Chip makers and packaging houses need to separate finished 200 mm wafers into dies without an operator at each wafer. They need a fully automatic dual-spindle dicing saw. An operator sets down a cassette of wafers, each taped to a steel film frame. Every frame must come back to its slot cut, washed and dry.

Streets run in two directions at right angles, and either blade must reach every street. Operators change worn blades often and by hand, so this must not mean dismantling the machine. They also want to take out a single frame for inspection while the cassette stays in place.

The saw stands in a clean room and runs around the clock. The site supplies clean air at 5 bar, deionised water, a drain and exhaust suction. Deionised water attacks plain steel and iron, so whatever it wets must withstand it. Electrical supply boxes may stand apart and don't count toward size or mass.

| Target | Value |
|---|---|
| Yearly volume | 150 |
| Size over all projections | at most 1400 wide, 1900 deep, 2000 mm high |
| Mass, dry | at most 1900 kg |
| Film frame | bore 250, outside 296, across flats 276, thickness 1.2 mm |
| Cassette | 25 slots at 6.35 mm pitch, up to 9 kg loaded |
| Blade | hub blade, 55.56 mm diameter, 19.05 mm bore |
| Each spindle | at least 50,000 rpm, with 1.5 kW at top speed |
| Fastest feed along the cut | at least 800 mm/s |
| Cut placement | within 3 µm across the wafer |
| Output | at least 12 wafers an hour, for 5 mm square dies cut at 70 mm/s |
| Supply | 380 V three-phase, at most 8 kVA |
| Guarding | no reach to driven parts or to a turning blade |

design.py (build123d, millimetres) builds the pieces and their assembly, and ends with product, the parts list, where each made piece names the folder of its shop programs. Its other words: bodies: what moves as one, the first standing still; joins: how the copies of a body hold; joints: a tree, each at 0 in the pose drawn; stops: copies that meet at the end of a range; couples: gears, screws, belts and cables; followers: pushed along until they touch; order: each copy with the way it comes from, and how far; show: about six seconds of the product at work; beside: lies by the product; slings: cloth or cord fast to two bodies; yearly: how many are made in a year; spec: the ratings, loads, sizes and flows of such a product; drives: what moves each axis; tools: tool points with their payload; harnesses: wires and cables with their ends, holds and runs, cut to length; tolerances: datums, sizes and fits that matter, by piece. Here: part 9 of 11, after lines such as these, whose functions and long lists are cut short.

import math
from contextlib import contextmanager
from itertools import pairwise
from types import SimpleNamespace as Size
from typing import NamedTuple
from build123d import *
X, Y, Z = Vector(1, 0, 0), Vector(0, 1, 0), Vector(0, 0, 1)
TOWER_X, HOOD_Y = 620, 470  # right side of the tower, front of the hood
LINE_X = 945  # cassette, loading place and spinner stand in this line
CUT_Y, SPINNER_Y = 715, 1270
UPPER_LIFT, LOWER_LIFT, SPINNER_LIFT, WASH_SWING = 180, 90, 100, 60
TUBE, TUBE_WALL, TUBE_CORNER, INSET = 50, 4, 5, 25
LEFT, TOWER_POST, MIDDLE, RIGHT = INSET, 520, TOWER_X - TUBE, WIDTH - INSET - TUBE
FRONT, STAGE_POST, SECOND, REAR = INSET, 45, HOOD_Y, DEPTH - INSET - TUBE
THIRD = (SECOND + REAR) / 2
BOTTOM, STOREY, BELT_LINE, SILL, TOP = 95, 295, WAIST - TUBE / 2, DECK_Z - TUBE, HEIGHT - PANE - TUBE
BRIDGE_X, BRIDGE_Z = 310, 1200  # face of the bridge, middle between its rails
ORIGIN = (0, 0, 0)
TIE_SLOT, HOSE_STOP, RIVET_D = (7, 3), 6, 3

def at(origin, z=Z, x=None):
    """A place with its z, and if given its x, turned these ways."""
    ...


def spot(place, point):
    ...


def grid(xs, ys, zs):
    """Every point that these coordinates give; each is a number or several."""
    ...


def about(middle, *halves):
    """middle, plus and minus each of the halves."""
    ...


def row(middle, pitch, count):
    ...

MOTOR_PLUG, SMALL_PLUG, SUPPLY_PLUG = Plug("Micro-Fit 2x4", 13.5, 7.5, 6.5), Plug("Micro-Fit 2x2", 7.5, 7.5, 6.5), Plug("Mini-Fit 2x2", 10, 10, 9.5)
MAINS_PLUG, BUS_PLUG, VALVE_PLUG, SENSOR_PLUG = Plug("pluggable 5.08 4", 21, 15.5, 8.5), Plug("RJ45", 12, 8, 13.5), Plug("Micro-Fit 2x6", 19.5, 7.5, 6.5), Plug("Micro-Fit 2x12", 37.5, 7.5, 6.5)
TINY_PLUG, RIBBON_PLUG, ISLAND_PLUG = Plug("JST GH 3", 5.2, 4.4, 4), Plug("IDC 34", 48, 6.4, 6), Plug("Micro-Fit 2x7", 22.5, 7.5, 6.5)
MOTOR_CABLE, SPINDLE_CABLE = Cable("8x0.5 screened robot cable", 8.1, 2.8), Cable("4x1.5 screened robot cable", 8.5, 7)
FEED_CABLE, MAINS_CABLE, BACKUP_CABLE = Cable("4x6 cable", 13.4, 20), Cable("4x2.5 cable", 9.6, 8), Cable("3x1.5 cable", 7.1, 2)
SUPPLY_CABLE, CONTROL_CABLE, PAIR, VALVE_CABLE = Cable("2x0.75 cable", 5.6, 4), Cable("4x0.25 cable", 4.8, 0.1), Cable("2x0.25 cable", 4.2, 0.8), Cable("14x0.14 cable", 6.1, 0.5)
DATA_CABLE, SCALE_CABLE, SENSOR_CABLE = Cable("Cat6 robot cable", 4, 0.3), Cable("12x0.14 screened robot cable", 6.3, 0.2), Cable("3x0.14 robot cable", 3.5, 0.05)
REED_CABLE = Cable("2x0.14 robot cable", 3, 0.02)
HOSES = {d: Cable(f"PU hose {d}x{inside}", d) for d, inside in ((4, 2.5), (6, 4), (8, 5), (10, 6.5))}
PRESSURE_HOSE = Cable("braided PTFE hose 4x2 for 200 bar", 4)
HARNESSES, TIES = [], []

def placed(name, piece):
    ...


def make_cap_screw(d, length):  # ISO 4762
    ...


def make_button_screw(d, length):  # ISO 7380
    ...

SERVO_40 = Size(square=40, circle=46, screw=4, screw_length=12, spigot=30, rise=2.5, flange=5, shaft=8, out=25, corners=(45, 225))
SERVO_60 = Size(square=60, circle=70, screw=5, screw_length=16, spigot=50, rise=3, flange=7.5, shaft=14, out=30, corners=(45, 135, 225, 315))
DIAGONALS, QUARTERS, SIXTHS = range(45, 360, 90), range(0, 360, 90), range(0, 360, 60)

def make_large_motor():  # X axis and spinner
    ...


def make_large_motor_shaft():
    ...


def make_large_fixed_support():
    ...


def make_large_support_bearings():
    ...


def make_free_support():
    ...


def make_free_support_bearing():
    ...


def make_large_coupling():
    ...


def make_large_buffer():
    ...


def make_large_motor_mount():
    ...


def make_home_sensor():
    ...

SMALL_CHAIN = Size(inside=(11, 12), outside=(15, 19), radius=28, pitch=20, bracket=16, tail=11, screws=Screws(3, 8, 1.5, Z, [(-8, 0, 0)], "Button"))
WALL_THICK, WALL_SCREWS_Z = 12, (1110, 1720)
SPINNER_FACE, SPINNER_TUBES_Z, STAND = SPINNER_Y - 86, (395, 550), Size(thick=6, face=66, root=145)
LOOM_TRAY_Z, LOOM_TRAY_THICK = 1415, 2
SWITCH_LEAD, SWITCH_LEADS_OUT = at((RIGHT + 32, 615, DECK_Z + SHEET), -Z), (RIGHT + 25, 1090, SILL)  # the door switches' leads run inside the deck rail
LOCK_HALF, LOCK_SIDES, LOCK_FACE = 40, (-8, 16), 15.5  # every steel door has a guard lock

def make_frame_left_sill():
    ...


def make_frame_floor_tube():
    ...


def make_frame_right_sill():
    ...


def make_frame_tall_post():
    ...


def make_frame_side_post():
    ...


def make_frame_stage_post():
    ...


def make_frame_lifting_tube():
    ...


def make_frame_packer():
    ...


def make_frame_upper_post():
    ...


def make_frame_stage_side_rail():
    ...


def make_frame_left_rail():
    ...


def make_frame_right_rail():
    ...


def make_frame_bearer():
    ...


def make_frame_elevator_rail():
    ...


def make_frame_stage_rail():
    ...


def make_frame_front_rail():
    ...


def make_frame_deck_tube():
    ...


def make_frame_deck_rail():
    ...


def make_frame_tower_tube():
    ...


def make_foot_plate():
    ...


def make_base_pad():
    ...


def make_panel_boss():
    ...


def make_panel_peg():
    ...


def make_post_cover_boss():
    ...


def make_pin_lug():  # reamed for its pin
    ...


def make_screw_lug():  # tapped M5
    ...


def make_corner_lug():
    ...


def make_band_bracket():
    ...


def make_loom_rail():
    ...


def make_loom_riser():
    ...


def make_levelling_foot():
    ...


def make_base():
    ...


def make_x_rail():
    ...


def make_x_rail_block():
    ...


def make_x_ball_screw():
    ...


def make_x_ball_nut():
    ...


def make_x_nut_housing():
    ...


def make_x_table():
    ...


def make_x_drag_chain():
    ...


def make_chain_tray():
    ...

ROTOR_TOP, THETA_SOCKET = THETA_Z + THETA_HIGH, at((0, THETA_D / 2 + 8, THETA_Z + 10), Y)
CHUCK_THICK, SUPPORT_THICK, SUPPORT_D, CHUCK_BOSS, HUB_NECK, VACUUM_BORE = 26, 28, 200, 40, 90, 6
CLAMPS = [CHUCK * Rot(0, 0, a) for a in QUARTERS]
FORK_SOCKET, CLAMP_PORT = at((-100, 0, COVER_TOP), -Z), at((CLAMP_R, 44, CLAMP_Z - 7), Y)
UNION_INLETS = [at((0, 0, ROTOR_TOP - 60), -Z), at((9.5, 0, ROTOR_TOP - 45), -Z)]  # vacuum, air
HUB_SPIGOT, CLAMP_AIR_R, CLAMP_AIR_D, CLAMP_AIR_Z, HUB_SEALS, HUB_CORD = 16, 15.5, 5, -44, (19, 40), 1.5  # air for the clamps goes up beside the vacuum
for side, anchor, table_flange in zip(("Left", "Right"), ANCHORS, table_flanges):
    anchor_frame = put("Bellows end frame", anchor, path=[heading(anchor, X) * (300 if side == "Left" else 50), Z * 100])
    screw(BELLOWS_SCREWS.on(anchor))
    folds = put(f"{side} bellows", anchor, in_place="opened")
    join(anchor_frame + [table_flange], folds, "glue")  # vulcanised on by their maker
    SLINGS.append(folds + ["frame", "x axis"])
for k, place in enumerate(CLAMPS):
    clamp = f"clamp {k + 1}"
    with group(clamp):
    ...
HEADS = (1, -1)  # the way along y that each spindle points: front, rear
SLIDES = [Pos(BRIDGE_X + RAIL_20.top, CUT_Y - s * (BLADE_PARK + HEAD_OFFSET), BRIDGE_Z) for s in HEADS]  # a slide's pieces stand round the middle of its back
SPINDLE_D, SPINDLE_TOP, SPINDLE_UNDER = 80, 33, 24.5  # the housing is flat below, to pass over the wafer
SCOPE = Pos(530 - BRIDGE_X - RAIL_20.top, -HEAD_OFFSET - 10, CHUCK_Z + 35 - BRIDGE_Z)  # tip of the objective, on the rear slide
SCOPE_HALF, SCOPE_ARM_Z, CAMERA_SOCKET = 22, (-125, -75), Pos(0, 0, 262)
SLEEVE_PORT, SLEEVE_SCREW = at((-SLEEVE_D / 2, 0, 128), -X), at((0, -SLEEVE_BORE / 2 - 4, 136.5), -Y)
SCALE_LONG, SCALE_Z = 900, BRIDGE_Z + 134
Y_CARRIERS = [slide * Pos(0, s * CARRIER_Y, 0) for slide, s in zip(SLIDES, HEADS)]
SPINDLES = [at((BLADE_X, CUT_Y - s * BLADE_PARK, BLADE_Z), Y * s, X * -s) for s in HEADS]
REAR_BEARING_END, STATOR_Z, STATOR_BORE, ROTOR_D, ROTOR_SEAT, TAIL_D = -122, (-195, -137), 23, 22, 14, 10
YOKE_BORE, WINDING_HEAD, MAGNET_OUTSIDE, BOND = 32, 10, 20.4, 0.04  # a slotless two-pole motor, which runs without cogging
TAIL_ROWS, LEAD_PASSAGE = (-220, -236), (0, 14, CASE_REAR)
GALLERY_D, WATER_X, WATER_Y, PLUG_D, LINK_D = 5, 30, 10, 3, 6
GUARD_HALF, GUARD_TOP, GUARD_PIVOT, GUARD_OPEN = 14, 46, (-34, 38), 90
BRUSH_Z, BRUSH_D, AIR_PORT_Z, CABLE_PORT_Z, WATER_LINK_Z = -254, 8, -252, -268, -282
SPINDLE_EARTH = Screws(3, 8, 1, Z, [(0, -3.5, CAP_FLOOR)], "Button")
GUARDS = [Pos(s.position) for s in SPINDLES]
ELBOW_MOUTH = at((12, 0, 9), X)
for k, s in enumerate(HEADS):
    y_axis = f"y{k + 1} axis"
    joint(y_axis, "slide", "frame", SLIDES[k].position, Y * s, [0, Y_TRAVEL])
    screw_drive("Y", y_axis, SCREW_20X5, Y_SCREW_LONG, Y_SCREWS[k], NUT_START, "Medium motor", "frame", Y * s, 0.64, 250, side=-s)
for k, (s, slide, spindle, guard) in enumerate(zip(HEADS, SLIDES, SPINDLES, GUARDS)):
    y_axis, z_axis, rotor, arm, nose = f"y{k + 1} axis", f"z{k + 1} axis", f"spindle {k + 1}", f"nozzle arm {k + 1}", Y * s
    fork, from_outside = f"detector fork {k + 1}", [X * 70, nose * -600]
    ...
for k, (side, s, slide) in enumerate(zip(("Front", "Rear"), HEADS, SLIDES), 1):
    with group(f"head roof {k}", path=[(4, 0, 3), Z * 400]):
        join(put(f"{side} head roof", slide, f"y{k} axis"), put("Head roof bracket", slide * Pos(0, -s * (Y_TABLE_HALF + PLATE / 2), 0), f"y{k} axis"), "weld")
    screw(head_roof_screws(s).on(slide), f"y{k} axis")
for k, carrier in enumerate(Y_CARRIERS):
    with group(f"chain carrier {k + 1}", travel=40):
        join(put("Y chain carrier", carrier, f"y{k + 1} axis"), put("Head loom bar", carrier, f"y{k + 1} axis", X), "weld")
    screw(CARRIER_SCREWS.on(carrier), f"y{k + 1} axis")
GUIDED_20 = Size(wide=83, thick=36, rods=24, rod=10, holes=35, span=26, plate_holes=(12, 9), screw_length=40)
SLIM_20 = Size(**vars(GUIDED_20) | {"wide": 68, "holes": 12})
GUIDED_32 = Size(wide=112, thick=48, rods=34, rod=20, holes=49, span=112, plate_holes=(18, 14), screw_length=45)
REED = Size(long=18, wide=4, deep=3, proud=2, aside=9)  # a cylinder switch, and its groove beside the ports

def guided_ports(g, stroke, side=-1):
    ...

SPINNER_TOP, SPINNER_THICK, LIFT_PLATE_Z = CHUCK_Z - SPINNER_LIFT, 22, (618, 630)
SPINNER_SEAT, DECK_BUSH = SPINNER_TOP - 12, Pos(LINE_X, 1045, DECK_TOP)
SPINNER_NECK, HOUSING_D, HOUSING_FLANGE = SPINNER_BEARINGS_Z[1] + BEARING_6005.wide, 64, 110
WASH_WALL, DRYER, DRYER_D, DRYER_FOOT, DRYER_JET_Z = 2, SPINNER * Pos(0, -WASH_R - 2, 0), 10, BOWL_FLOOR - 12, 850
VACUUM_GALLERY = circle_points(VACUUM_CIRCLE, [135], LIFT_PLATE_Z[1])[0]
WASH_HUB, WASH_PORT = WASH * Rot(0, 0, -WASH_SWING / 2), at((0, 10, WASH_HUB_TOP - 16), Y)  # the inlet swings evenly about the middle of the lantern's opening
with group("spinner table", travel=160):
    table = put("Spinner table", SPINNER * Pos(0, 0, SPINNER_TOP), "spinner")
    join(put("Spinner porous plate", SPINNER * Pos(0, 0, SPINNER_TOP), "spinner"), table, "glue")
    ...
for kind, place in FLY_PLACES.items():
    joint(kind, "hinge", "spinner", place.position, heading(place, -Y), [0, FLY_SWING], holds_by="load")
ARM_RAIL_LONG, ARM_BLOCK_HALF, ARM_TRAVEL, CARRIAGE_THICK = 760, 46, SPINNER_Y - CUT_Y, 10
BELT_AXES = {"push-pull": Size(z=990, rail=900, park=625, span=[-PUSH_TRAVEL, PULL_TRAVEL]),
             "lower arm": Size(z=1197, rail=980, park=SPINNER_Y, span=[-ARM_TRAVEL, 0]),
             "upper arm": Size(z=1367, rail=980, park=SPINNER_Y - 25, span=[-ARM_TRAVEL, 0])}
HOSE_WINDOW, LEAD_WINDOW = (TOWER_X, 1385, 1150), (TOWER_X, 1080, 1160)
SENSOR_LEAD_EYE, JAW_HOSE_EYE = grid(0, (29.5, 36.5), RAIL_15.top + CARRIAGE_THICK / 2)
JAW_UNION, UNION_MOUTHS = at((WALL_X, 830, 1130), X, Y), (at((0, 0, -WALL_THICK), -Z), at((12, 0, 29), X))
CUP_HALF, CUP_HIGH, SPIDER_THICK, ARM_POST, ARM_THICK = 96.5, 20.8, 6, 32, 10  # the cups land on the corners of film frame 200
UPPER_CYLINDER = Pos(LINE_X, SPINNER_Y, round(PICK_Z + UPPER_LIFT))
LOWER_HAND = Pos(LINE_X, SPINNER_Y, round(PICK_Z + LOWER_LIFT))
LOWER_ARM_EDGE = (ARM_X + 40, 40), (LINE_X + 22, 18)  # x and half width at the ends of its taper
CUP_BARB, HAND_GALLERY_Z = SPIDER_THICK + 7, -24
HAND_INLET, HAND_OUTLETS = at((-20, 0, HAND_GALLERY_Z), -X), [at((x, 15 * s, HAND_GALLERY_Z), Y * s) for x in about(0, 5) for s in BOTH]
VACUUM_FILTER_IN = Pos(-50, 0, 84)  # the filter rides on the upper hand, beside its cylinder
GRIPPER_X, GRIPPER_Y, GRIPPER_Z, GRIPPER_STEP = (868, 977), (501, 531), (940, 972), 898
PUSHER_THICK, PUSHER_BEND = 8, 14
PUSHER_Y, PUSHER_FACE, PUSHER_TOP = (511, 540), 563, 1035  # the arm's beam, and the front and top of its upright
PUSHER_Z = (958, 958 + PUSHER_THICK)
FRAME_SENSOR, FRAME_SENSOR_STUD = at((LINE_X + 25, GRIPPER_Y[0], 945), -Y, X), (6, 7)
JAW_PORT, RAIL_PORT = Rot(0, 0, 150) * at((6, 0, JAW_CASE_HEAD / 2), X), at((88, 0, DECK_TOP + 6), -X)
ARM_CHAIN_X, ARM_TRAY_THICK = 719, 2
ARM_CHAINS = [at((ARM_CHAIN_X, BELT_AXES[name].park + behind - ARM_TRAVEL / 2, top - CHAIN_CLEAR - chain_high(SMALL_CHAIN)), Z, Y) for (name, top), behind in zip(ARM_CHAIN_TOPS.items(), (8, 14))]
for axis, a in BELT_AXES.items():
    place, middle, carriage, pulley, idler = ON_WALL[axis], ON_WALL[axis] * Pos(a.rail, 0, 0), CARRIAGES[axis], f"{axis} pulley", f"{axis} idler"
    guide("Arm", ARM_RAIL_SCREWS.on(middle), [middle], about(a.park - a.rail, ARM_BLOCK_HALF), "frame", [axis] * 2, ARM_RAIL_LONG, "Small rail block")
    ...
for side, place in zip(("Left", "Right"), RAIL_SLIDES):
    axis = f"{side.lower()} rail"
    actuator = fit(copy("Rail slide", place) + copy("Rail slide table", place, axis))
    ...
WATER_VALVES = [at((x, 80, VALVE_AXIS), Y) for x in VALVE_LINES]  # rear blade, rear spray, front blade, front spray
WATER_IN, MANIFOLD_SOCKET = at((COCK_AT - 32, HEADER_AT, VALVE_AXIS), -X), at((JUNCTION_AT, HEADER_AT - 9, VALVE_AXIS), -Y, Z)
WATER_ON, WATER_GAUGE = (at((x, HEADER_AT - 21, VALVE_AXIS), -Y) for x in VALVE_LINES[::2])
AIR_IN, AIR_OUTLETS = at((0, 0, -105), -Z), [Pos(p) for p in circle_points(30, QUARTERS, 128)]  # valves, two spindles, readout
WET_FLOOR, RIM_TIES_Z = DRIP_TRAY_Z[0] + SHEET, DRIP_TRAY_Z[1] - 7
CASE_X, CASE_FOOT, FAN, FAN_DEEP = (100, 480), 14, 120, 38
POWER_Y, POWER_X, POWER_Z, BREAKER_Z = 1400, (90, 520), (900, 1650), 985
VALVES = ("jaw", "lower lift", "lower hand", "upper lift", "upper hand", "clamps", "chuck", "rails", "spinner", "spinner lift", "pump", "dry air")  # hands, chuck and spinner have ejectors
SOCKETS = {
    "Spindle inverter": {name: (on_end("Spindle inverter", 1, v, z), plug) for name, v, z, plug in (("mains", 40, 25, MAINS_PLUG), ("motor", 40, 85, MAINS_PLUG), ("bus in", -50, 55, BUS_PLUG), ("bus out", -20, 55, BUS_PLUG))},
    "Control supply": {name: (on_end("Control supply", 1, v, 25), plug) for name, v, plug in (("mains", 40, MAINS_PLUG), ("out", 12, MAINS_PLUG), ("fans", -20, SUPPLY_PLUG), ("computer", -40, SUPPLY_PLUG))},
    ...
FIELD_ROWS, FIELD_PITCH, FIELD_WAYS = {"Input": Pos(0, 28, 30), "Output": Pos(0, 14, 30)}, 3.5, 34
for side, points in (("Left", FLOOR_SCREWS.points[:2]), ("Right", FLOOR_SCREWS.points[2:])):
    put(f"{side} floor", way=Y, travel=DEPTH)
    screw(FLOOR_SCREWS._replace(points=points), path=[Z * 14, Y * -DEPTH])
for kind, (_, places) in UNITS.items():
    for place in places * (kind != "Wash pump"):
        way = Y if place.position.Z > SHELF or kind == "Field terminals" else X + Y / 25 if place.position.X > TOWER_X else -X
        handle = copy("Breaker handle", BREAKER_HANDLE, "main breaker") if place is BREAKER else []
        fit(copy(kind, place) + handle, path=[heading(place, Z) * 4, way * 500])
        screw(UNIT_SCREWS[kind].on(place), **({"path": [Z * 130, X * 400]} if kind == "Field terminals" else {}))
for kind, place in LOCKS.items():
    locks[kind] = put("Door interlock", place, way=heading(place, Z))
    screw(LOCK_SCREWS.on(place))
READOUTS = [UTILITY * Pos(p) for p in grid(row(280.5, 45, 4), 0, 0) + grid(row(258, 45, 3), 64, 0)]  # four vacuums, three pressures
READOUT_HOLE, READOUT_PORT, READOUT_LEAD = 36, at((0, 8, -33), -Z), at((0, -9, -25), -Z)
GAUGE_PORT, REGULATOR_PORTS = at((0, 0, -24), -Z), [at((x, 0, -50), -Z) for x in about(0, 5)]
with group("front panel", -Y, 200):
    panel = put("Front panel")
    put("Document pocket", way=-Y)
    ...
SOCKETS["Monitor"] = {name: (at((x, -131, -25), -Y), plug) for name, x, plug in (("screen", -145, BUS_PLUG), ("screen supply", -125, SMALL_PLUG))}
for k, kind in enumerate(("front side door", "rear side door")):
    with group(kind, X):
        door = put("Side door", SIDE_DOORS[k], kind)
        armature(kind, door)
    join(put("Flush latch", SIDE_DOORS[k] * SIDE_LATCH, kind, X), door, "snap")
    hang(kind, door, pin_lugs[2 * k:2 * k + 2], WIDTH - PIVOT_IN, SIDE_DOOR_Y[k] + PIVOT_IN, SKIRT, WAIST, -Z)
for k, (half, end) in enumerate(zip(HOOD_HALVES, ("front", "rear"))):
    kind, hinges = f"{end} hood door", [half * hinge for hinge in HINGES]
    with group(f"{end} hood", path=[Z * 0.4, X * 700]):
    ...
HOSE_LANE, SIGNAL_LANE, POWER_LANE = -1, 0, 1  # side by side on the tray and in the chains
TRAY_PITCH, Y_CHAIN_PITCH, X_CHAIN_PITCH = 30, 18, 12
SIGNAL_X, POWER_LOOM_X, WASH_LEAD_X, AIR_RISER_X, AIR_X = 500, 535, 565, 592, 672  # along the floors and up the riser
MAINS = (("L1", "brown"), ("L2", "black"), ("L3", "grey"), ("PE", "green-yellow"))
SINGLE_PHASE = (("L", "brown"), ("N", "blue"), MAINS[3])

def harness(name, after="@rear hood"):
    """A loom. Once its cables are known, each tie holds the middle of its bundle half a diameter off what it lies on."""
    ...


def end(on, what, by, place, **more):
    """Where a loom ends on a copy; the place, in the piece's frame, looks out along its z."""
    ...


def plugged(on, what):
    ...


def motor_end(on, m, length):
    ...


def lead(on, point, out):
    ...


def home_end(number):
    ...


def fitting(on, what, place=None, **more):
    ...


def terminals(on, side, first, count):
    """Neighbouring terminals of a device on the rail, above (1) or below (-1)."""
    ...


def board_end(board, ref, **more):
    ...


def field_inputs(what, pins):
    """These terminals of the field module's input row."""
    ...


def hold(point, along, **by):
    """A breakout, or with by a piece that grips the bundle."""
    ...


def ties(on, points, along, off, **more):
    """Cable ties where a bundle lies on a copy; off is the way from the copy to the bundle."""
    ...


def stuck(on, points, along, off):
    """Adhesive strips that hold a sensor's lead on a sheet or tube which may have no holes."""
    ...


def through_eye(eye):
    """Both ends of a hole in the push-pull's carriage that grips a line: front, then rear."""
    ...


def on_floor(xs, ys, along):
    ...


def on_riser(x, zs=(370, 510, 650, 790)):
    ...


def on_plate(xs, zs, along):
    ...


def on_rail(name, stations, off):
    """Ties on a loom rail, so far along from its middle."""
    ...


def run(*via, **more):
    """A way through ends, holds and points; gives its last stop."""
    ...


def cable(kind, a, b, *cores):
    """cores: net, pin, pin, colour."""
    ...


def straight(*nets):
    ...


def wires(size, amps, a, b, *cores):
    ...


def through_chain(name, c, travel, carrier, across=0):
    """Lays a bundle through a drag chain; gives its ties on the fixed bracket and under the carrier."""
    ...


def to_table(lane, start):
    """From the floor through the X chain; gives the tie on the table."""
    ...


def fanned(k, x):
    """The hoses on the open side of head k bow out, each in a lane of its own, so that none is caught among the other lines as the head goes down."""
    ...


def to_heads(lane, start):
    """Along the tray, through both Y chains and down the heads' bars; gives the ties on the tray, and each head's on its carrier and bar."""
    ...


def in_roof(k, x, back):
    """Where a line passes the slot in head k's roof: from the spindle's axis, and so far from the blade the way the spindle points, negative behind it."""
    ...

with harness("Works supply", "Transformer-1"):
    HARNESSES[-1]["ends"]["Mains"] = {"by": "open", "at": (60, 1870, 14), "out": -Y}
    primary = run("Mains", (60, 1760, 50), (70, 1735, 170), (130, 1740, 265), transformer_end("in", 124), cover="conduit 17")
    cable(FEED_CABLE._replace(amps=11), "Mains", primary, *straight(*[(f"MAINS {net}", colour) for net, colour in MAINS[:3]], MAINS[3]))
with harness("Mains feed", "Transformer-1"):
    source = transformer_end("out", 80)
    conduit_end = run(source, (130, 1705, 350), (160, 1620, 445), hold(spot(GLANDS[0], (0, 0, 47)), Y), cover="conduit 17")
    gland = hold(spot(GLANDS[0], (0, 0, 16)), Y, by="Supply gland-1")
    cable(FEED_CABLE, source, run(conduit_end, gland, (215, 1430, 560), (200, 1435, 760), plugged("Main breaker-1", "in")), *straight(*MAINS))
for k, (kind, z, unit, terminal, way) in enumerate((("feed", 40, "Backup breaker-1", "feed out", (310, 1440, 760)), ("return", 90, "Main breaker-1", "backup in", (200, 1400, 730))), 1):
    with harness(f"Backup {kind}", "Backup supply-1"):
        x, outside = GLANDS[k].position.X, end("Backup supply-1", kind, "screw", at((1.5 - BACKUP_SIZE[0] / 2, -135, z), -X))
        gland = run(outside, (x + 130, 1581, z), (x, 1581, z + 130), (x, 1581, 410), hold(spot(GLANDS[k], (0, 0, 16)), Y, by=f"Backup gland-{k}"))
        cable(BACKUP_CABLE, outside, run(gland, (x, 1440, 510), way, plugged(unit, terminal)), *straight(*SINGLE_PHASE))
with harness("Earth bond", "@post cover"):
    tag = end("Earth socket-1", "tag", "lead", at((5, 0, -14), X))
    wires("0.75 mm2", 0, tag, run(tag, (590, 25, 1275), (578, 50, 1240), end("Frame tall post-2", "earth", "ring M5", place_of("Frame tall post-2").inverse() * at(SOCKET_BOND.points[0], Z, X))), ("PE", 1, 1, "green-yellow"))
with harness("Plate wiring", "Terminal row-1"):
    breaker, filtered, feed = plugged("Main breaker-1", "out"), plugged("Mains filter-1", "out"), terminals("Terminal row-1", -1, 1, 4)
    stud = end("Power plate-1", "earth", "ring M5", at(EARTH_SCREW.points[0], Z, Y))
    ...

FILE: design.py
with harness("Power loom"):
    trunk, riser, plate = on_floor(POWER_LOOM_X, (458, 590, 740, 890, 1040, 1170, 1300), Y), on_riser(POWER_LOOM_X), on_plate(470, (980, 1140, 1300), Z) + on_plate((300, 115), LOOM_TRAY_Z + TRAY_PITCH, X)
    on_tray, heads = to_heads(POWER_LANE, run(*trunk, (POWER_LOOM_X, 1390, 250), *riser, *plate))
    (across,), (beside,) = on_floor(700, 1100, X), on_floor(805, 1210, Y)
    run(trunk[4], (560, 1090, 165), across, beside)
    over = run(on_tray[0], (120, 1335, 1600), hold((200, 1395, 1680), Y))
    behind = run(riser[-1], hold((420, 1425, 1030), Z))
    for k, (start, unit, *points) in enumerate(((trunk[5], "Spindle inverter-1"), (riser[0], "Spindle inverter-2", (520, 1350, 220)), (across, "Servo drive-3", (800, 1060, 165), (880, 985, 178)))):
        cable(MAINS_CABLE, run(behind, terminals("Terminal row-1", -1, 9 + 4 * k, 4)), run(start, *points, plugged(unit, "mains")), *straight(*MAINS))
    backup = run(riser[-1], (430, 1415, 860), plugged("Backup breaker-1", "return out"))
    cable(BACKUP_CABLE, backup, run(trunk[3], (470, 830, 190), plugged("Control supply-1", "mains")), *straight(*SINGLE_PHASE))
    for k, (s, spindle, (carrier, _, bar)) in enumerate(zip(HEADS, SPINDLES, heads), 1):
        phases = straight((f"U{k}", "brown"), (f"V{k}", "black"), (f"W{k}", "grey"))
        strip = end(f"Spindle rear cap-{k}", "strip", "strip", at((0, 24, CABLE_PORT_Z), -Y), along=-Z)
        run(bar, in_roof(k, 0, CABLE_PORT_Z), hold(spot(spindle, (0, SPINDLE_TOP + 11, CABLE_PORT_Z)), Z, by=f"Spindle gland-{k}"), strip)
        cable(SPINDLE_CABLE, run((trunk[5], riser[0])[k - 1], plugged(f"Spindle inverter-{k}", "motor")), strip, *phases, ("PE", 4, 4, "green-yellow"))
        leads = end(f"Spindle winding-{k}", "leads", "solder", at((0, LEAD_PASSAGE[1], STATOR_Z[0] - WINDING_HEAD), -Z), pitch=2, after=f"Spindle winding-{k}")
        wires("0.75 mm2 PTFE", 7, strip, run(strip, spot(spindle, (0, 11, BRUSH_Z)), spot(spindle, LEAD_PASSAGE), leads), *phases)
        earth = end(f"Spindle rear cap-{k}", "earth", "ring M3", at(SPINDLE_EARTH.points[0], Y, Z), after=f"Spindle rear cap-{k}")
        wires("0.75 mm2 PTFE", 0, strip, run(strip, earth), ("PE", 4, 1, "green-yellow"))
        cable(MOTOR_CABLE, run(over, plugged("Servo drive-1", f"axis {k + 2}")), run(carrier, spot(Y_CARRIERS[k - 1], (15, s * 85, 290)), spot(Y_CARRIERS[k - 1], (51, s * 25, 254)), motor_end(f"Small motor-{k}", SERVO_40, 115)))
    (tray_end,) = ties("Loom tray-1", [(LEFT, 660, LOOM_TRAY_Z + TRAY_PITCH)], Y, X)
    cable(MOTOR_CABLE, run(over, plugged("Servo drive-1", "axis 1")), run(on_tray[-1], tray_end, (110, 500, 1420), (200, 250, 1368), (290, 160, 1320), motor_end("Medium motor-1", SERVO_60, 80)))
    cable(MOTOR_CABLE, run(over, plugged("Servo drive-1", "axis 2")), run(over, (270, 1300, 1560), motor_end("Medium motor-2", SERVO_60, 80)))
    spinner_axis, to_rim = plugged("Servo drive-3", "axis 1"), on_floor(770, 1360, X) + ties("Drip tray-1", [(TOWER_X, 1360, RIM_TIES_Z)], Z, -X)
    cable(MOTOR_CABLE, spinner_axis, run(spinner_axis, (900, 1340, 180), *to_rim, (720, 1400, 470), (900, 1410, 450), motor_end("Large motor-2", SERVO_60, 100)))
    table_motors = [
        run(trunk[3], (520, 985, 230), *on_rail("bed", (-190, -50), -X), (400, 905, 602), (200, 905, 602), (149, 840, 625), motor_end("Large motor-1", SERVO_60, 100)),
        run(to_table(POWER_LANE, trunk[3]), (975, 905, 700), end("Theta motor-1", "plug", MOTOR_PLUG.name, THETA_SOCKET)),
        run(trunk[0], motor_end("Elevator motor-1", SERVO_60, 136))]
    for k, motor in enumerate(table_motors, 2):
        cable(MOTOR_CABLE, run(beside, (935 - 14 * k, 1295, 180), plugged("Servo drive-3", f"axis {k}")), motor)

for k, first in ((1, 1), (2, 5)):
    with harness(f"Drive feed {k}"):
        row_end = terminals("Terminal row-1", 1, first, 4)
        cable(MAINS_CABLE, row_end, run(row_end, plugged(f"Servo drive-{k}", "mains")), *straight(*MAINS))

with harness("Handling loom"):
    over, plate, riser = hold((450, 1400, 1680), Vector(1, -1, 0).normalized()), on_plate(500, (1570, 1430, 1270, 1130, 980), Z), on_riser(WASH_LEAD_X, (790,))
    run(over, *plate, *riser)
    for k, start in enumerate((plate[2], plate[1])):
        cable(MOTOR_CABLE, run(over, plugged("Servo drive-2", f"axis {k + 1}")), run(start, motor_end(f"Medium motor-{k + 3}", SERVO_60, 80)))
    cable(MOTOR_CABLE, run(over, plugged("Servo drive-2", "axis 3")), run(*riser, (640, 1410, 690), (870, 1515, 570), motor_end("Small motor-3", SERVO_40, 115)))
    axis_end = plugged("Servo drive-2", "axis 4")
    cable(MOTOR_CABLE, axis_end, run(axis_end, (495, 1435, 1690), motor_end("Medium motor-5", SERVO_60, 80)))

with harness("Frame sensor lead"):  # it follows the gripper in a loop outside the jaw hose's, and ends at the probe input of the push-pull's drive
    sensor, eye = lead("Frame sensor-1", (0, 0, -FRAME_SENSOR_STUD[1]), -Z), through_eye(SENSOR_LEAD_EYE)
    on_arm = ties("Push pull arm-1", [(850, PUSHER_Y[1], sum(PUSHER_Z) / 2)], X, Y) + [(797, 570, 973)] + stuck("Push pull arm-1", [(750, PUSHER_FACE + PUSHER_THICK, 986)], X, Y)
    on_union = ties("Elbow union-1", [spot(JAW_UNION * UNION_MOUTHS[1], (0, 0, -3)) + Z * 4.5], Y, Z)
    before, behind = stuck("Handling wall-1", grid(TOWER_X + WALL_THICK, (870, 1020), LEAD_WINDOW[2]), Y, X), stuck("Handling wall-1", grid(TOWER_X, (1140, 1290), LEAD_WINDOW[2]), Y, -X)
    plate = on_plate(325, (1450, 1600), Z)
    probe = end("Servo drive-2", "probe", TINY_PLUG.name, SOCKETS["Servo drive"]["probe"][0], fitted_in_place=True)  # its housing goes on once the lead is through the gripper
    run(sensor, (966, 542, 945), *stuck("Gripper body-1", [(922, GRIPPER_Y[1], 946)], X, Y), on_arm[0])  # close behind the gripper, clear of the lower hand's lid
    run(*on_arm, (695, 575, 1016), (669, 584, 1019), *eye)
    run(eye[1], (665, 800, 1019.5), (662, 950, 1075), *on_union, (650, 800, 1145), *before, (642, 1068, 1160), LEAD_WINDOW, (608, 1095, 1160), *behind)
    run(behind[-1], (600, 1340, 1170), (540, 1355, 1230), (345, 1365, 1370), *plate, (355, 1440, 1700), probe)
    cable(SENSOR_CABLE, probe, sensor, ("+24V", 1, 1, "brown"), ("FRAME", 2, 2, "black"), ("GND", 3, 3, "blue"))

with harness("Signal loom"):
    trunk, riser = on_floor(SIGNAL_X, (200, 330, 455, 590, 720, 860, 955, 1110, 1200, 1300), Y), on_riser(SIGNAL_X)
    plate = on_plate(440, (980, 1140, 1300), Z) + on_plate((300, 115), LOOM_TRAY_Z, X)
    utility, tower, hinge = on_rail("utility", (140, 30, -65, -150), -Y), on_rail("tower", (-200, -60, 80, 210), -X), on_rail("hinge", (-190,), Y)
    on_tray, heads = to_heads(SIGNAL_LANE, run(*trunk, (SIGNAL_X, 1390, 250), *riser, *plate))
    front = run(trunk[0], (SIGNAL_X, 120, 240), hold((SIGNAL_X, 115, 450), Z))
    run(front, *utility, (95, 125, 640), (110, 125, 800), *hinge)
    run(front, (SIGNAL_X, 125, 780), *tower)
    across = on_floor((700, 850, 1000), 957, X)
    boards = run(trunk[5], (590, 935, 200), *across, hold((1075, 1000, 190), Vector(0, 1, 1).normalized()))
    relays = run(riser[-1], (320, 1490, 950), hold((230, 1495, 1100), Vector(-1, 0, 1).normalized()))
    drives_top = run(plate[3], (260, 1385, 1500), hold((300, 1400, 1665), Y))
    rear_drive = run(trunk[8], (590, 1262, 200), *on_floor((700, 850), 1265, X))
    computer = {name: run(trunk[2 if place.position.Y > 0 else 0 if "screen" in name else 1], plugged("Control computer-1", name)) for name, (place, _) in SOCKETS["Control computer"].items()}
    supply = {name: run(trunk[k], plugged("Control supply-1", name)) for name, k in (("computer", 4), ("fans", 5), ("out", 5))}
    io = {(board, ref): run(boards, *[(x, y, z) for y, z in way], board_end(board, ref, out=Z if ref < "J5" else -Z)) for board, x, sockets in (("Output", 1076, 3), ("Input", 1098, 4))
          for ref, *way in (("J1", (1025, 265), (1050, 306)), ("J2", (1025, 275), (1058, 321)), ("J5", (1110, 156)), ("J6", (1125, 154)))[:sockets]}
    field = {"Input": field_inputs("Input row", (*range(1, 23), 30, 32, 33, 34)), "Output": end("Field terminals-1", "Output row", "spring", FIELD_ROWS["Output"], pitch=FIELD_PITCH)}
    for terminal_row in field.values():
        run(across[1], (840, 1040, 240), terminal_row)
    low_volts = straight(("+24V", "brown"), ("GND", "white"))
    cable(SUPPLY_CABLE, supply["computer"], computer["supply"], *low_volts)
    for a, b in ((supply["out"], io["Output", "J1"]), (io["Output", "J2"], io["Input", "J1"]), (io["Input", "J2"], run(relays, terminals("Safety relay-1", -1, 1, 2)))):
        cable(SUPPLY_CABLE._replace(amps=3), a, b, *low_volts)
    for k, (start, y) in enumerate(((trunk[7], 1150), (trunk[7], 1175), (trunk[5], 868)), 1):
        side = 1 if k == 2 else -1
        cable(PAIR._replace(amps=0.25), supply["fans"], run(start, (420, y, 152), (190, y, 152), lead(f"Case fan-{k}", (-side * 55, 40, -FAN_DEEP), -Z)), *[(net, pin + 1 + side, j, colour) for net, pin, j, colour in low_volts])
    inverters = [run(trunk[6 + k], plugged(f"Spindle inverter-{k}", f"bus {way}")) for k in (1, 2) for way in ("in", "out")]
    servos = [run(start, plugged(f"Servo drive-{k}", f"bus {way}")) for start, k, way in ((rear_drive, 3, "in"), (rear_drive, 3, "out"), (drives_top, 2, "in"), (drives_top, 2, "out"), (drives_top, 1, "in"))]
    for line in ([computer["io bus"], *inverters, io["Input", "J5"], io["Input", "J6"], io["Output", "J5"]], [computer["drive bus"], *servos]):
        for a, b in zip(line[::2], line[1::2]):
            cable(DATA_CABLE, a, b)
    # stop and guard circuits
    cable(CONTROL_CABLE, run(relays, terminals("Safety relay-1", -1, 3, 4)), run(tower[-1], (595, 100, 1540), lead("Stop button-1", (11, 0, -15), X)))
    cable(CONTROL_CABLE, run(relays, terminals("Safety relay-1", -1, 7, 4)), run(utility[2], lead("Main key switch-1", (0, 0, -45), -Z)))
    lamps = [run(utility[3], lead(f"Pilot lamp-{k}", (0, 0, -32), -Z)) for k in (1, 2)]
    cable(PAIR._replace(amps=0.02), run(relays, terminals("Safety relay-1", -1, 11, 2)), lamps[0])
    side_ties = on_rail("side", (-170, 0, 170), Y)
    side_rail = run(boards, (1112, 1045, 330), *side_ties)
    to_rear_door = stuck("Frame right rail-1", grid(RIGHT + 25, (1200, 1380), STOREY + TUBE), Y, Z) + stuck("Frame side post-2", grid(RIGHT + 25, REAR, 470), Z, -Y)
    to_locks = ((tower[0], (400, 90, 920), (345, 40, 900)), (front, (620, 90, 570), (690, 40, 575)), (side_ties[0], (1105, 1030, 520), (1115, 955, 550), (1180, 960, 590)), (boards, (1105, 1045, 340), (1150, 1070, 360), *to_rear_door, (1184, 1465, 570)),
                (on_tray[3], *ties("Loom tray-1", [(LEFT, 660, LOOM_TRAY_Z)], Y, X), (50, 545, 1380), *stuck("Frame upper post-1", [(LEFT + 30, SECOND + TUBE, 1200)], Z, Y), (35, 530, 1110)))
    chain = [run(*way, lead(f"Door interlock-{k}", (-LOCK_HALF, 8, 10), -X)) for k, way in enumerate(to_locks, 1)]
    for a, b in pairwise(chain):
        cable(CONTROL_CABLE._replace(amps=0.4), a, b)
    guards = chain[-1:]
    guards += [run(side_rail, SWITCH_LEADS_OUT, *grid(RIGHT + 28, ys, SILL + 22), end(f"Door switch-{k}", "terminals", "screw", SWITCH_LEAD, after="Deck bush-1")) for k, ys in ((1, (1065, 950, 800, 645)), (2, 1125))]
    for k, guard in enumerate(guards):
        cable(CONTROL_CABLE._replace(amps=0.13 if k else 0.63), run(relays, terminals("Safety relay-2", -1, 1 + 4 * k, 4)), guard)  # 3 W a lock, five of them on the chain
    torque_off = run(relays, (224, 1510, 1200), (215, 1490, 1310), terminals("Safety relay-2", 1, 7, 6))
    for k, start in enumerate((torque_off, torque_off, across[1]), 1):
        cable(PAIR._replace(amps=0.1), torque_off, run(start, plugged(f"Servo drive-{k}", "safe")))
    # the computer's own
    for kind, name in ((DATA_CABLE, "screen"), (PAIR, "screen supply")):
        cable(kind, computer[name], run(*hinge, (190, 40, 1100), plugged("Monitor-1", name)))
    for k, place in enumerate(READOUTS, 1):
        cable(SENSOR_CABLE, computer["readouts"], run(utility[place.position.X < 280], end(f"Pressure readout-{k}", "lead", "lead", READOUT_LEAD)))
    cable(DATA_CABLE, computer["camera"], run(heads[1][1], end("Microscope-1", "plug", BUS_PLUG.name, CAMERA_SOCKET)))
    for k, (s, (_, upper, lower)) in enumerate(zip(HEADS, heads), 1):
        reader = lead(f"Y scale head-{k}", (-5.5, 0, SCALE_Z + 16 - BRIDGE_Z), Z)
        cable(SCALE_CABLE, computer[f"head {k}"], run(heads[k - 1][0], spot(Y_CARRIERS[k - 1], (-35, s * 70, 290)), spot(SLIDES[k - 1], (-8, s * 25, 215)), reader))
        for n, x in enumerate((-s, s), 2 * k - 1):
            cable(SENSOR_CABLE, computer[f"head {k}"], run(lower, in_roof(k, 5 + x * 38, BRUSH_Z), spot(SPINDLES[k - 1], (-s * x * 62, 30, BRUSH_Z)), end(f"Spindle brush-{n}", "tag", "solder", at((42, 0, BRUSH_Z), X))))
    # inputs and outputs
    rear_post = ties("Table cover post-2", grid(LINE_X - 96, CUT_Y + 88, (750, 795)), Z, -X)
    under_cover = run(to_table(SIGNAL_LANE, across[0]), (990, 940, 692), (960, 900, 704), (870, 850, 708), *rear_post)
    sensors = [run(across[2], (1070, 880, 200), (1045, 795, 420), home_end(1)), run(on_tray[3], (100, 600, 1300), (110, 400, 1170), home_end(2)), run(on_tray[1], (90, 1050, 1290), home_end(3)), run(trunk[1], (480, 300, 400), home_end(4))]
    on_stage_rail = stuck("Frame stage rail-1", grid((640, 720), FRONT + TUBE, 620), X, Y)
    sensors += [run(front, (530, 100, 590), *on_stage_rail, (785, 82, 570), (790, 85, 430), (795, 150, 365), (803, 215, 430), end("Cassette sensor-1", "plug", TINY_PLUG.name, at(ORIGIN, -Z)))]
    post_tops = run(rear_post[0], (845, 770, 776), (845, 660, 768), *ties("Table cover post-1", [(LINE_X - 96, CUT_Y - 88, 795)], Z, -X)), under_cover
    forks = [run(top, (846, y, 817), end(f"Blade height sensor-{k}", "plug", TINY_PLUG.name, FORK_SOCKET, after=f"Blade height sensor-{k}")) for k, top, y in zip((1, 2), post_tops, about(CUT_Y, 111))]
    forks += [run(heads[k][2], in_roof(k + 1, 25, -242), *[spot(GUARDS[k], (32, -s * y, 70)) for y in (190, 80)], lead(f"Breakage detector-{k + 1}", (18, -s * 11, GUARD_TOP + 4), Y * -s)) for k, s in enumerate(HEADS)]
    release = run(side_rail, (1158, 1105, 825), (1176, 1135, 860), (1186, 1120, 888), lead("Hood key switch-1", (8, 0, -14), X))
    left_side = run(trunk[5], (480, 905, 165), *on_floor((420, 270, 130), 915, X))
    leak = run(left_side, (40, 905, 220), (13, 900, 290), (13, 900, 400), (30, 940, 470), lead("Leak sensor-2", (-13, 0, 15), -X))
    for n, sensor in enumerate(sensors + forks + [release, leak], 1):
        ground = [("GND", (30, 32, 33, 34)[forks.index(sensor)], 3, "blue")] if sensor in forks else []
        cable(SENSOR_CABLE, field["Input"], sensor, ("+24F", 2 * n, 1, "brown"), (f"FIELD{n}", 2 * n - 1, 2, "black"), *ground)
    pump_leak = run(riser[0], (540, 1390, 430), (630, 1395, 410), (670, 1415, 370), lead("Leak sensor-1", (-13, 0, 15), -X))
    cable(SENSOR_CABLE, field["Input"], pump_leak, ("+24F", 2 * n, 1, "brown"), (f"FIELD{n}", 2 * n - 1, 2, "black"))  # beside the other, in twin ferrules
    island = run(across[2], (1075, 930, 170), plugged("Valve island-1", "coils"))
    manifold = run(left_side, (40, 915, 220), (13, 920, 290), (13, 935, 400), (29, 990, 520), end("Water manifold-1", "plug", MOTOR_PLUG.name, MANIFOLD_SOCKET))
    cable(SENSOR_CABLE, computer["readouts"], lamps[1])
    for load, channels in ((island, range(1, 13)), (manifold, range(13, 17))):
        cable(VALVE_CABLE, field["Output"], load, ("+24F", 2 * channels[0], 1, "brown"), *[(f"FIELD{n}", 2 * n - 1, pin, "white") for pin, n in enumerate(channels, 2)])

for board, x, z, way in (("Output", 893, 276, X), ("Input", 860, 285, -X)):
    with harness(f"{board} ribbon", "@io unit"):
        header, module = board_end(board, "J3", exit=-X), end("Field terminals-1", board, RIBBON_PLUG.name, SOCKETS["Field terminals"][board][0], exit=way)
        run(header, (1060, 1147, z), (x, 1147, z), (x, 1147, 182), module, dressed=True)
        HARNESSES[-1]["cables"].append({"kind": "ribbon 34-way", "from": header, "to": module, "amps": 0.5})

PUSHED_IN = Pos(0, 0, 1 - HOSE_STOP)
INLET_BACK = at((0, 0, -28), -Z) * PUSHED_IN
with harness("Head hoses"):
    low, high = ties("Power plate-1", grid(POWER_X[0], 1435, (960, 1200)), Z, -X)
    on_tray, heads = to_heads(HOSE_LANE, run(low, high))
    valves, inlets = run(low, (110, 1300, 810), hold((35, 1190, 802), Y)), run(low, (150, 1420, 800), hold((300, 1420, 640), Z))
    coolant = [run(inlets, fitting("Inlet union-3", "back", INLET_BACK))]
    for k, (s, guard, (_, _, bar)) in enumerate(zip(HEADS, GUARDS, heads), 1):
        cap, (blade, spray) = f"Spindle rear cap-{k}", [run(valves, fitting("Water manifold-1", f"valve {n + 1}", WATER_VALVES[n])) for n in (4 - 2 * k, 5 - 2 * k)]
        air = run(bar if s > 0 else "Purge tee", in_roof(k, 0, AIR_PORT_Z), fitting(cap, "air", at((0, SPINDLE_TOP, AIR_PORT_Z), Y)))
        cable(HOSES[6], run(low, (100, 1380, 830), fitting("Air filter-1", f"spindle {k}", AIR_OUTLETS[k])), air if s > 0 else "Purge tee")
        coolant += [run(bar, *fanned(k, -s * x), in_roof(k, -s * x, CABLE_PORT_Z), fitting(cap, f"coolant {way}", at((x, SPINDLE_TOP, CABLE_PORT_Z), Y))) for way, x in zip(("in", "out"), about(0, WATER_X))]
        for n, (source, slot, x, z) in enumerate(((blade, -22, -58, 45), (spray, 52, 42, 55)), 2 * k - 1):
            cable(HOSES[6], source, run(bar, *fanned(k, slot), in_roof(k, slot, -248), spot(guard, (x, -s * 180, z)), fitting(f"Water elbow-{n}", "in", ELBOW_MOUTH)))
    HARNESSES[-1]["ends"]["Purge tee"] = {"by": "splice", "at": spot(Y_CARRIERS[1], (158, -12, 70)), "along": -Z, "body": "y2 axis"}  # in the rear spindle's air; a 1 mm restrictor in its branch passes 50 l/min
    cable(HOSES[6], run(heads[1][1], "Purge tee"), air)
    cable(HOSES[4], "Purge tee", run("Purge tee", spot(SLIDES[1] * SCOPE, (-68, 0, 180)), fitting("Microscope hood-1", "in", SLEEVE_PORT)))
    coolant += [run(inlets, fitting("Inlet union-4", "back", INLET_BACK))]
    for a, b in zip(coolant[::2], coolant[1::2]):
        cable(HOSES[6], a, b)

with harness("Air hoses"):
    over_island = [hold((x, 920, 275), X) for x in (900, 830, 755)]
    foot = run(*over_island, hold((700, 920, 240), Vector(1, 0, 1).normalized()))

    def valve(name, side="a"):
        return run(over_island[2 - VALVES.index(name) // 4], fitting("Valve island-1", f"{name} {side}"))

    utility = on_rail("utility", (150, 70, -20), Y)
    run(foot, *on_floor(AIR_X, (800, 680, 560, 430, 290, 190), Y), (600, 130, 230), (530, 140, 330), (SIGNAL_X, 145, 460), *utility)
    rear = on_floor(645, (1060, 1160, 1250), Y)
    riser = run(foot, *rear, (AIR_RISER_X, 1390, 260), *on_riser(AIR_RISER_X))
    behind_cover = run(riser, (590, 1380, 1000), HOSE_WINDOW, hold((680, HOSE_WINDOW[1], HOSE_WINDOW[2]), X))
    cable(HOSES[4], valve("jaw"), run(riser, (590, 1300, 900), *on_rail("wall", (-180, 0, 180), -X), (560, 1025, 1440), (560, 970, 1440), (598, 925, 1380), (590, 845, 1170), fitting("Elbow union-1", "in", UNION_MOUTHS[0])))
    on_arms = []
    for k, (side, g, stroke, carrier) in enumerate((("Lower", GUIDED_20, LOWER_LIFT, "Arm chain carrier-1"), ("Upper", SLIM_20, UPPER_LIFT, "Hose clip-1")), 1):
        fixed, moving = through_chain(f"Arm drag chain-{k}", SMALL_CHAIN, ARM_TRAVEL, carrier)
        under_tray = ties(f"Arm chain tray-{k}", [spot(ARM_CHAINS[k - 1], (u, 2, -ARM_TRAY_THICK)) for u in row(127.5, -4 * SMALL_CHAIN.pitch, 3)], Y, -Z, after=f"Arm chain tray-{k}")
        run(behind_cover, *under_tray, *[spot(ARM_CHAINS[k - 1], p) for p in ((-30, 0, -28), (-55, 0, -10))], fixed)
        if side == "Upper":
            arm_front = 2 * BELT_AXES["upper arm"].park - SPINNER_Y + GUIDED_20.thick / 2
            moving = run(moving, (718, 1200, 1358), (745, 1195, 1372), *ties("Upper arm-1", grid((810, 840), arm_front, BELT_AXES["upper arm"].z + 15), X, -Y))
            onward = [(875, 1215, 1340), (810, 1190, 1250), (840, 1250, 1300), (890, 1268, 1265), fitting("Vacuum filter-1", "in", VACUUM_FILTER_IN)]
        else:
            root, tip = (Vector(x, SPINNER_Y - half, LOWER_HAND.position.Z + ARM_THICK / 2) for x, half in LOWER_ARM_EDGE)
            on_edge = ties("Lower arm-1", [root + (tip - root) * share for share in (0.13, 0.65)], (tip - root).normalized(), -Y)  # taut beside the arm, which comes down close over a rail
            onward = [(690, 1185, 1190), (690, 1150, 1110), (705, 1205, 1058), *on_edge, (900, 1255, 1030), fitting("Hand post-1", "in", HAND_INLET)]
        cable(HOSES[4], valve(f"{side.lower()} hand"), run(moving, *onward))
        if side == "Upper":
            moving = run(moving, (875, 1228, 1355), (890, 1270, 1305), hold((LINE_X + 8, SPINNER_Y + g.thick / 2 + 4, 1290), X, by="tape", on="Upper cylinder-1"))
        on_arms.append(moving)
        for way, place in zip("ab", guided_ports(g, stroke, 1)):
            past = [(695, 1205, 1195), (682, 1188, 1135)] * (way == "a") if side == "Lower" else [spot(UPPER_CYLINDER, place.position + (28, 15, 35 if way == "a" else -25))]
            cable(HOSES[4], valve(f"{side.lower()} lift", way), run(moving, *past, fitting(f"{side} cylinder-1", way, place)))
    under_theta = run(to_table(HOSE_LANE, foot), (985, 925, 692), hold((LINE_X + 2, 845, 697), Y))
    for name, place, x in zip(("chuck", "clamps"), UNION_INLETS, about(LINE_X + 1, 3)):
        cable(HOSES[4], valve(name), run(under_theta, *grid(x, (810, 745), 696), fitting("Rotary union-1", name, place, after="Rotary union-1")))
    on_tubes = [hold((LINE_X, THIRD + TUBE + 5, z + TUBE / 2), Z, by="tape", on=f"Frame deck tube-{k}") for k, z in enumerate(SPINNER_TUBES_Z, 1)]
    up_stand = run(over_island[0], (935, 1010, 320), *on_tubes, cover="ties")
    bush = run(up_stand, hold(DECK_BUSH.position, Z, by="Deck bush-1"), cover="ties")
    lift = run(over_island[0], (1080, 1020, 320), (1105, 1045, 400), *on_rail("side", (-110,), -X))
    for k, (way, place) in enumerate(zip("ab", guided_ports(GUIDED_32, SPINNER_LIFT)), 1):
        cable(HOSES[4], valve("rails", way), run(bush, fitting(f"Rail slide-{k}", "in", RAIL_PORT)))
        cable(HOSES[4], valve("spinner lift", way), run(lift, fitting("Spinner cylinder-1", way, place)))
    over_rim = run(rear[2], (612, 1300, 260), *ties("Drip tray-1", [(TOWER_X, 1310, RIM_TIES_Z)], Z, -X))
    outward = Vector(*VACUUM_GALLERY[:2]).normalized()
    vacuum_port = fitting("Spinner housing-1", "in", at(outward * HOUSING_FLANGE / 2 + Z * (LIFT_PLATE_Z[1] + 6), outward))
    cable(HOSES[4], valve("spinner"), run(over_rim, (720, 1385, 430), (850, 1400, 420), (885, 1325, 570), vacuum_port))
    cable(HOSES[4], valve("dry air"), run(up_stand, fitting("Drying nozzle-1", "in", at((0, 0, DRYER_FOOT), -Z))))
    for k, name in enumerate(("chuck", "spinner", "upper hand", "lower hand"), 1):
        cable(HOSES[4], valve(name, "b"), run(utility[2 if k < 3 else 1 if k < 4 else 0], fitting(f"Pressure readout-{k}", "in", READOUT_PORT)))
    cable(HOSES[4], run(foot, fitting("Valve island-1", "gauge")), run(utility[1], fitting("Pressure readout-7", "in", READOUT_PORT)))
    regulator = [run(utility[0], fitting("Air regulator-1", way, place)) for way, place in zip(("in", "out"), REGULATOR_PORTS)]
    cable(HOSES[4], valve("pump"), regulator[0])
    cable(HOSES[4], regulator[1], run(over_rim, (650, 1292, 505), fitting("Wash pump-1", "air")))
    cable(PRESSURE_HOSE, run(over_rim, (650, 1315, 505), fitting("Wash pump-1", "gauge")), run(utility[0], fitting("Wash gauge-1", "in", GAUGE_PORT)))
    # the cylinder switches' leads are tied along the hoses, to inputs 12 to 16
    inputs = run(over_island[0], (915, 1000, 285), (835, 1080, 275), (830, 1150, 265), field_inputs("switches", (*range(23, 30), 31)), cover="ties")
    to_reeds = [[lift]] + [[bush]] * 4 + [on_arms[:1], [on_arms[1], (1002, 1295, 1330)]]
    reeds = [run(*way, lead(f"Cylinder switch-{k}", (0, 0, REED.proud), Z)) for k, way in enumerate(to_reeds, 1)]
    for n, reed in enumerate(reeds[:1] + reeds[5:], 12):  # spinner down, lower hand up, upper hand up
        cable(REED_CABLE, inputs, reed, ("+24F", 2 * n, 1, "brown"), (f"FIELD{n}", 2 * n - 1, 2, "blue"))
    for n, (left, right) in enumerate(zip(reeds[1:3], reeds[3:5]), 15):  # both rails shut, both open
        for a, b, core in ((inputs, left, ("+24F", 2 * n - 4, 1, "brown")), (left, right, (f"RAILS{n}", 2, 1, "white")), (right, inputs, (f"FIELD{n}", 2, 2 * n - 1, "blue"))):
            wires("0.14 mm2", REED_CABLE.amps, a, b, core)

with harness("Supply hoses"):
    duct = [hold((LEFT + 16, y, STOREY + TUBE + 14), Y) for y in (1230, 1030)] + [hold((LEFT + 22, 627.5, STOREY + TUBE + 20), Y, by="tape", on="Cable duct-1")]
    run(*duct, **{"in": "Cable duct-1"})
    across = run(duct[1], (38, 1000, 400), (14, 965, 390), (13, 950, 290), (40, 940, 220), *on_floor((140, 290, 440), 938, X))
    panel = run(duct[2], (LEFT + 16, 500, 375), (45, 220, 500), *on_rail("utility", (-170,), Z))
    cable(HOSES[8], run(duct[0], (45, 1275, 450), (45, 1262, 720), (55, 1295, 775), fitting("Air filter-1", "valves", AIR_OUTLETS[0])), run(across, (520, 925, 215), (680, 905, 190), fitting("Valve island-1", "air")))
    cable(HOSES[4], run(duct[0], (35, 1280, 450), (35, 1272, 730), fitting("Air filter-1", "readout", AIR_OUTLETS[3])), run(panel, fitting("Pressure readout-5", "in", READOUT_PORT)))
    cable(HOSES[6], run(duct[1], (35, 1100, 450), fitting("Water manifold-1", "on", WATER_ON)), run(across, (520, 1040, 240), (590, 1090, 400), (700, 1200, 480), (770, 1280, 510), fitting("Wash pump-1", "in")))
    cable(HOSES[4], run(duct[1], (35, 1060, 450), fitting("Water manifold-1", "readout", WATER_GAUGE)), run(panel, fitting("Pressure readout-6", "in", READOUT_PORT)))


def single_hose(name, kind, a, *way, **when):
    """A hose from fitting to fitting through points; a fitting is its copy, name and place."""
    with harness(name, **when):
        start = fitting(*a)
        cable(kind, start, run(start, *way[:-1], fitting(*way[-1])))


single_hose("Air inlet hose", HOSES[10], ("Inlet union-1", "back", INLET_BACK), (170, 1420, 520), (80, 1385, 465), ("Air filter-1", "in", AIR_IN * PUSHED_IN))
single_hose("Water inlet hose", HOSES[10], ("Inlet union-2", "back", INLET_BACK), (200, 1380, 590), (80, 1270, 615), ("Water manifold-1", "in", WATER_IN * PUSHED_IN))

single_hose("Wash hose", PRESSURE_HOSE, ("Wash pump-1", "out"), (840, 1340, 505), (865, 1460, 560), (905, 1505, 660), ("Wash hub-1", "in", WASH_PORT))
for k, (angle, place) in enumerate(zip(QUARTERS, CLAMPS), 1):
    outlet = Rot(0, 0, angle) * at((SUPPORT_D / 2, 0, CLAMP_AIR_Z), X)
    single_hose(f"Clamp hose {k}", HOSES[4], ("Chuck support-1", "out", outlet), spot(place, (128, 45, CLAMP_AIR_Z)), spot(place, (142, 68, -33)), (f"Clamp actuator-{k}", "in", CLAMP_PORT))
for k, (hand, outlet) in enumerate([(hand, outlet) for hand in (1, 2) for outlet in HAND_OUTLETS], 1):
    single_hose(f"Cup hose {k}", HOSES[4], (f"Hand post-{hand}", "out", outlet), (f"Suction cup-{k}", "in", Pos(0, 0, CUP_BARB)), after=f"Suction cup-{k}")
with harness("Jaw hose"):
    union, eye = fitting("Elbow union-1", "out", UNION_MOUTHS[1]), through_eye(JAW_HOSE_EYE)
    on_arm = stuck("Push pull arm-1", [(750, PUSHER_FACE + PUSHER_THICK, 996)], X, Y) + [(797, 572, 978)] + ties("Push pull arm-1", [(845, PUSHER_Y[1] - 7, PUSHER_Z[1])], X, Z)
    cable(HOSES[4], union, run(union, (663, 920, 1075), (665, 800, 1026), (665, 660, 1026), *eye[::-1], (669, 584, 1027), (695, 575, 1027), *on_arm, (905, 533, 974), fitting("Jaw cylinder-1", "in", JAW_PORT)))  # it lies low, under a carried frame


if __name__ == "__main__":
    assembly = Compound(children=[
        *placed("Frame left sill", make_frame_left_sill()),  # Frame left sill
        *placed("Frame floor tube", make_frame_floor_tube()),  # Frame floor tube
        *placed("Frame right sill", make_frame_right_sill()),  # Frame right sill
        *placed("Frame tall post", make_frame_tall_post()),  # Frame tall post
        *placed("Frame side post", make_frame_side_post()),  # Frame side post
        *placed("Frame stage post", make_frame_stage_post()),  # Frame stage post
        *placed("Frame packer", make_frame_packer()),  # Frame packer
        *placed("Frame lifting tube", make_frame_lifting_tube()),  # Frame lifting tube
        *placed("Frame stage side rail", make_frame_stage_side_rail()),  # Frame stage side rail
        *placed("Frame left rail", make_frame_left_rail()),  # Frame left rail
        *placed("Frame right rail", make_frame_right_rail()),  # Frame right rail
        *placed("Frame bearer", make_frame_bearer()),  # Frame bearer
        *placed("Frame elevator rail", make_frame_elevator_rail()),  # Frame elevator rail
        *placed("Frame stage rail", make_frame_stage_rail()),  # Frame stage rail
        *placed("Frame front rail", make_frame_front_rail()),  # Frame front rail
        *placed("Frame tower tube", make_frame_tower_tube()),  # Frame tower tube
        *placed("Frame deck tube", make_frame_deck_tube()),  # Frame deck tube
        *placed("Frame deck rail", make_frame_deck_rail()),  # Frame deck rail
        *placed("Frame upper post", make_frame_upper_post()),  # Frame upper post
        *placed("Foot plate", make_foot_plate()),  # Foot plate
        *placed("Base pad", make_base_pad()),  # Base pad
        *placed("Panel boss", make_panel_boss()),  # Panel boss
        *placed("Panel peg", make_panel_peg()),  # Panel peg
        *placed("Post cover boss", make_post_cover_boss()),  # Post cover boss
        *placed("Pin lug", make_pin_lug()),  # Pin lug
        *placed("Screw lug", make_screw_lug()),  # Screw lug
        *placed("Corner lug", make_corner_lug()),  # Corner lug
        *placed("Band bracket", make_band_bracket()),  # Band bracket
        *placed("Loom rail", make_loom_rail()),  # Loom rail
        *placed("Loom riser", make_loom_riser()),  # Loom riser
        *placed("Levelling foot", make_levelling_foot()),  # Levelling foot
        *placed("Base", make_base()),  # Base
        *placed("Cap screw M16x60", make_cap_screw(16, 60)),  # Cap screw M16x60
        *placed("X rail", make_x_rail()),  # X rail
        *placed("Cap screw M6x25", make_cap_screw(6, 25)),  # Cap screw M6x25
        *placed("X rail block", make_x_rail_block()),  # X rail block
        *placed("Home sensor", make_home_sensor()),  # Home sensor
        *placed("X ball screw", make_x_ball_screw()),  # X ball screw
        *placed("X ball nut", make_x_ball_nut()),  # X ball nut
        *placed("X nut housing", make_x_nut_housing()),  # X nut housing
        *placed("Cap screw M5x20", make_cap_screw(5, 20)),  # Cap screw M5x20
        *placed("Large buffer", make_large_buffer()),  # Large buffer
        *placed("Large fixed support", make_large_fixed_support()),  # Large fixed support
        *placed("Large support bearings", make_large_support_bearings()),  # Large support bearings
        *placed("Large coupling", make_large_coupling()),  # Large coupling
        *placed("Large motor mount", make_large_motor_mount()),  # Large motor mount
        *placed("Large motor", make_large_motor()),  # Large motor
        *placed("Large motor shaft", make_large_motor_shaft()),  # Large motor shaft
        *placed("Cap screw M5x16", make_cap_screw(5, 16)),  # Cap screw M5x16
        *placed("Free support", make_free_support()),  # Free support
        *placed("Free support bearing", make_free_support_bearing()),  # Free support bearing
        *placed("Cap screw M6x50", make_cap_screw(6, 50)),  # Cap screw M6x50
        *placed("X table", make_x_table()),  # X table
        *placed("Cap screw M6x20", make_cap_screw(6, 20)),  # Cap screw M6x20
        *placed("Chain tray", make_chain_tray()),  # Chain tray
        *placed("X drag chain", make_x_drag_chain()),  # X drag chain
        *placed("Button screw M4x12", make_button_screw(4, 12)),  # Button screw M4x12
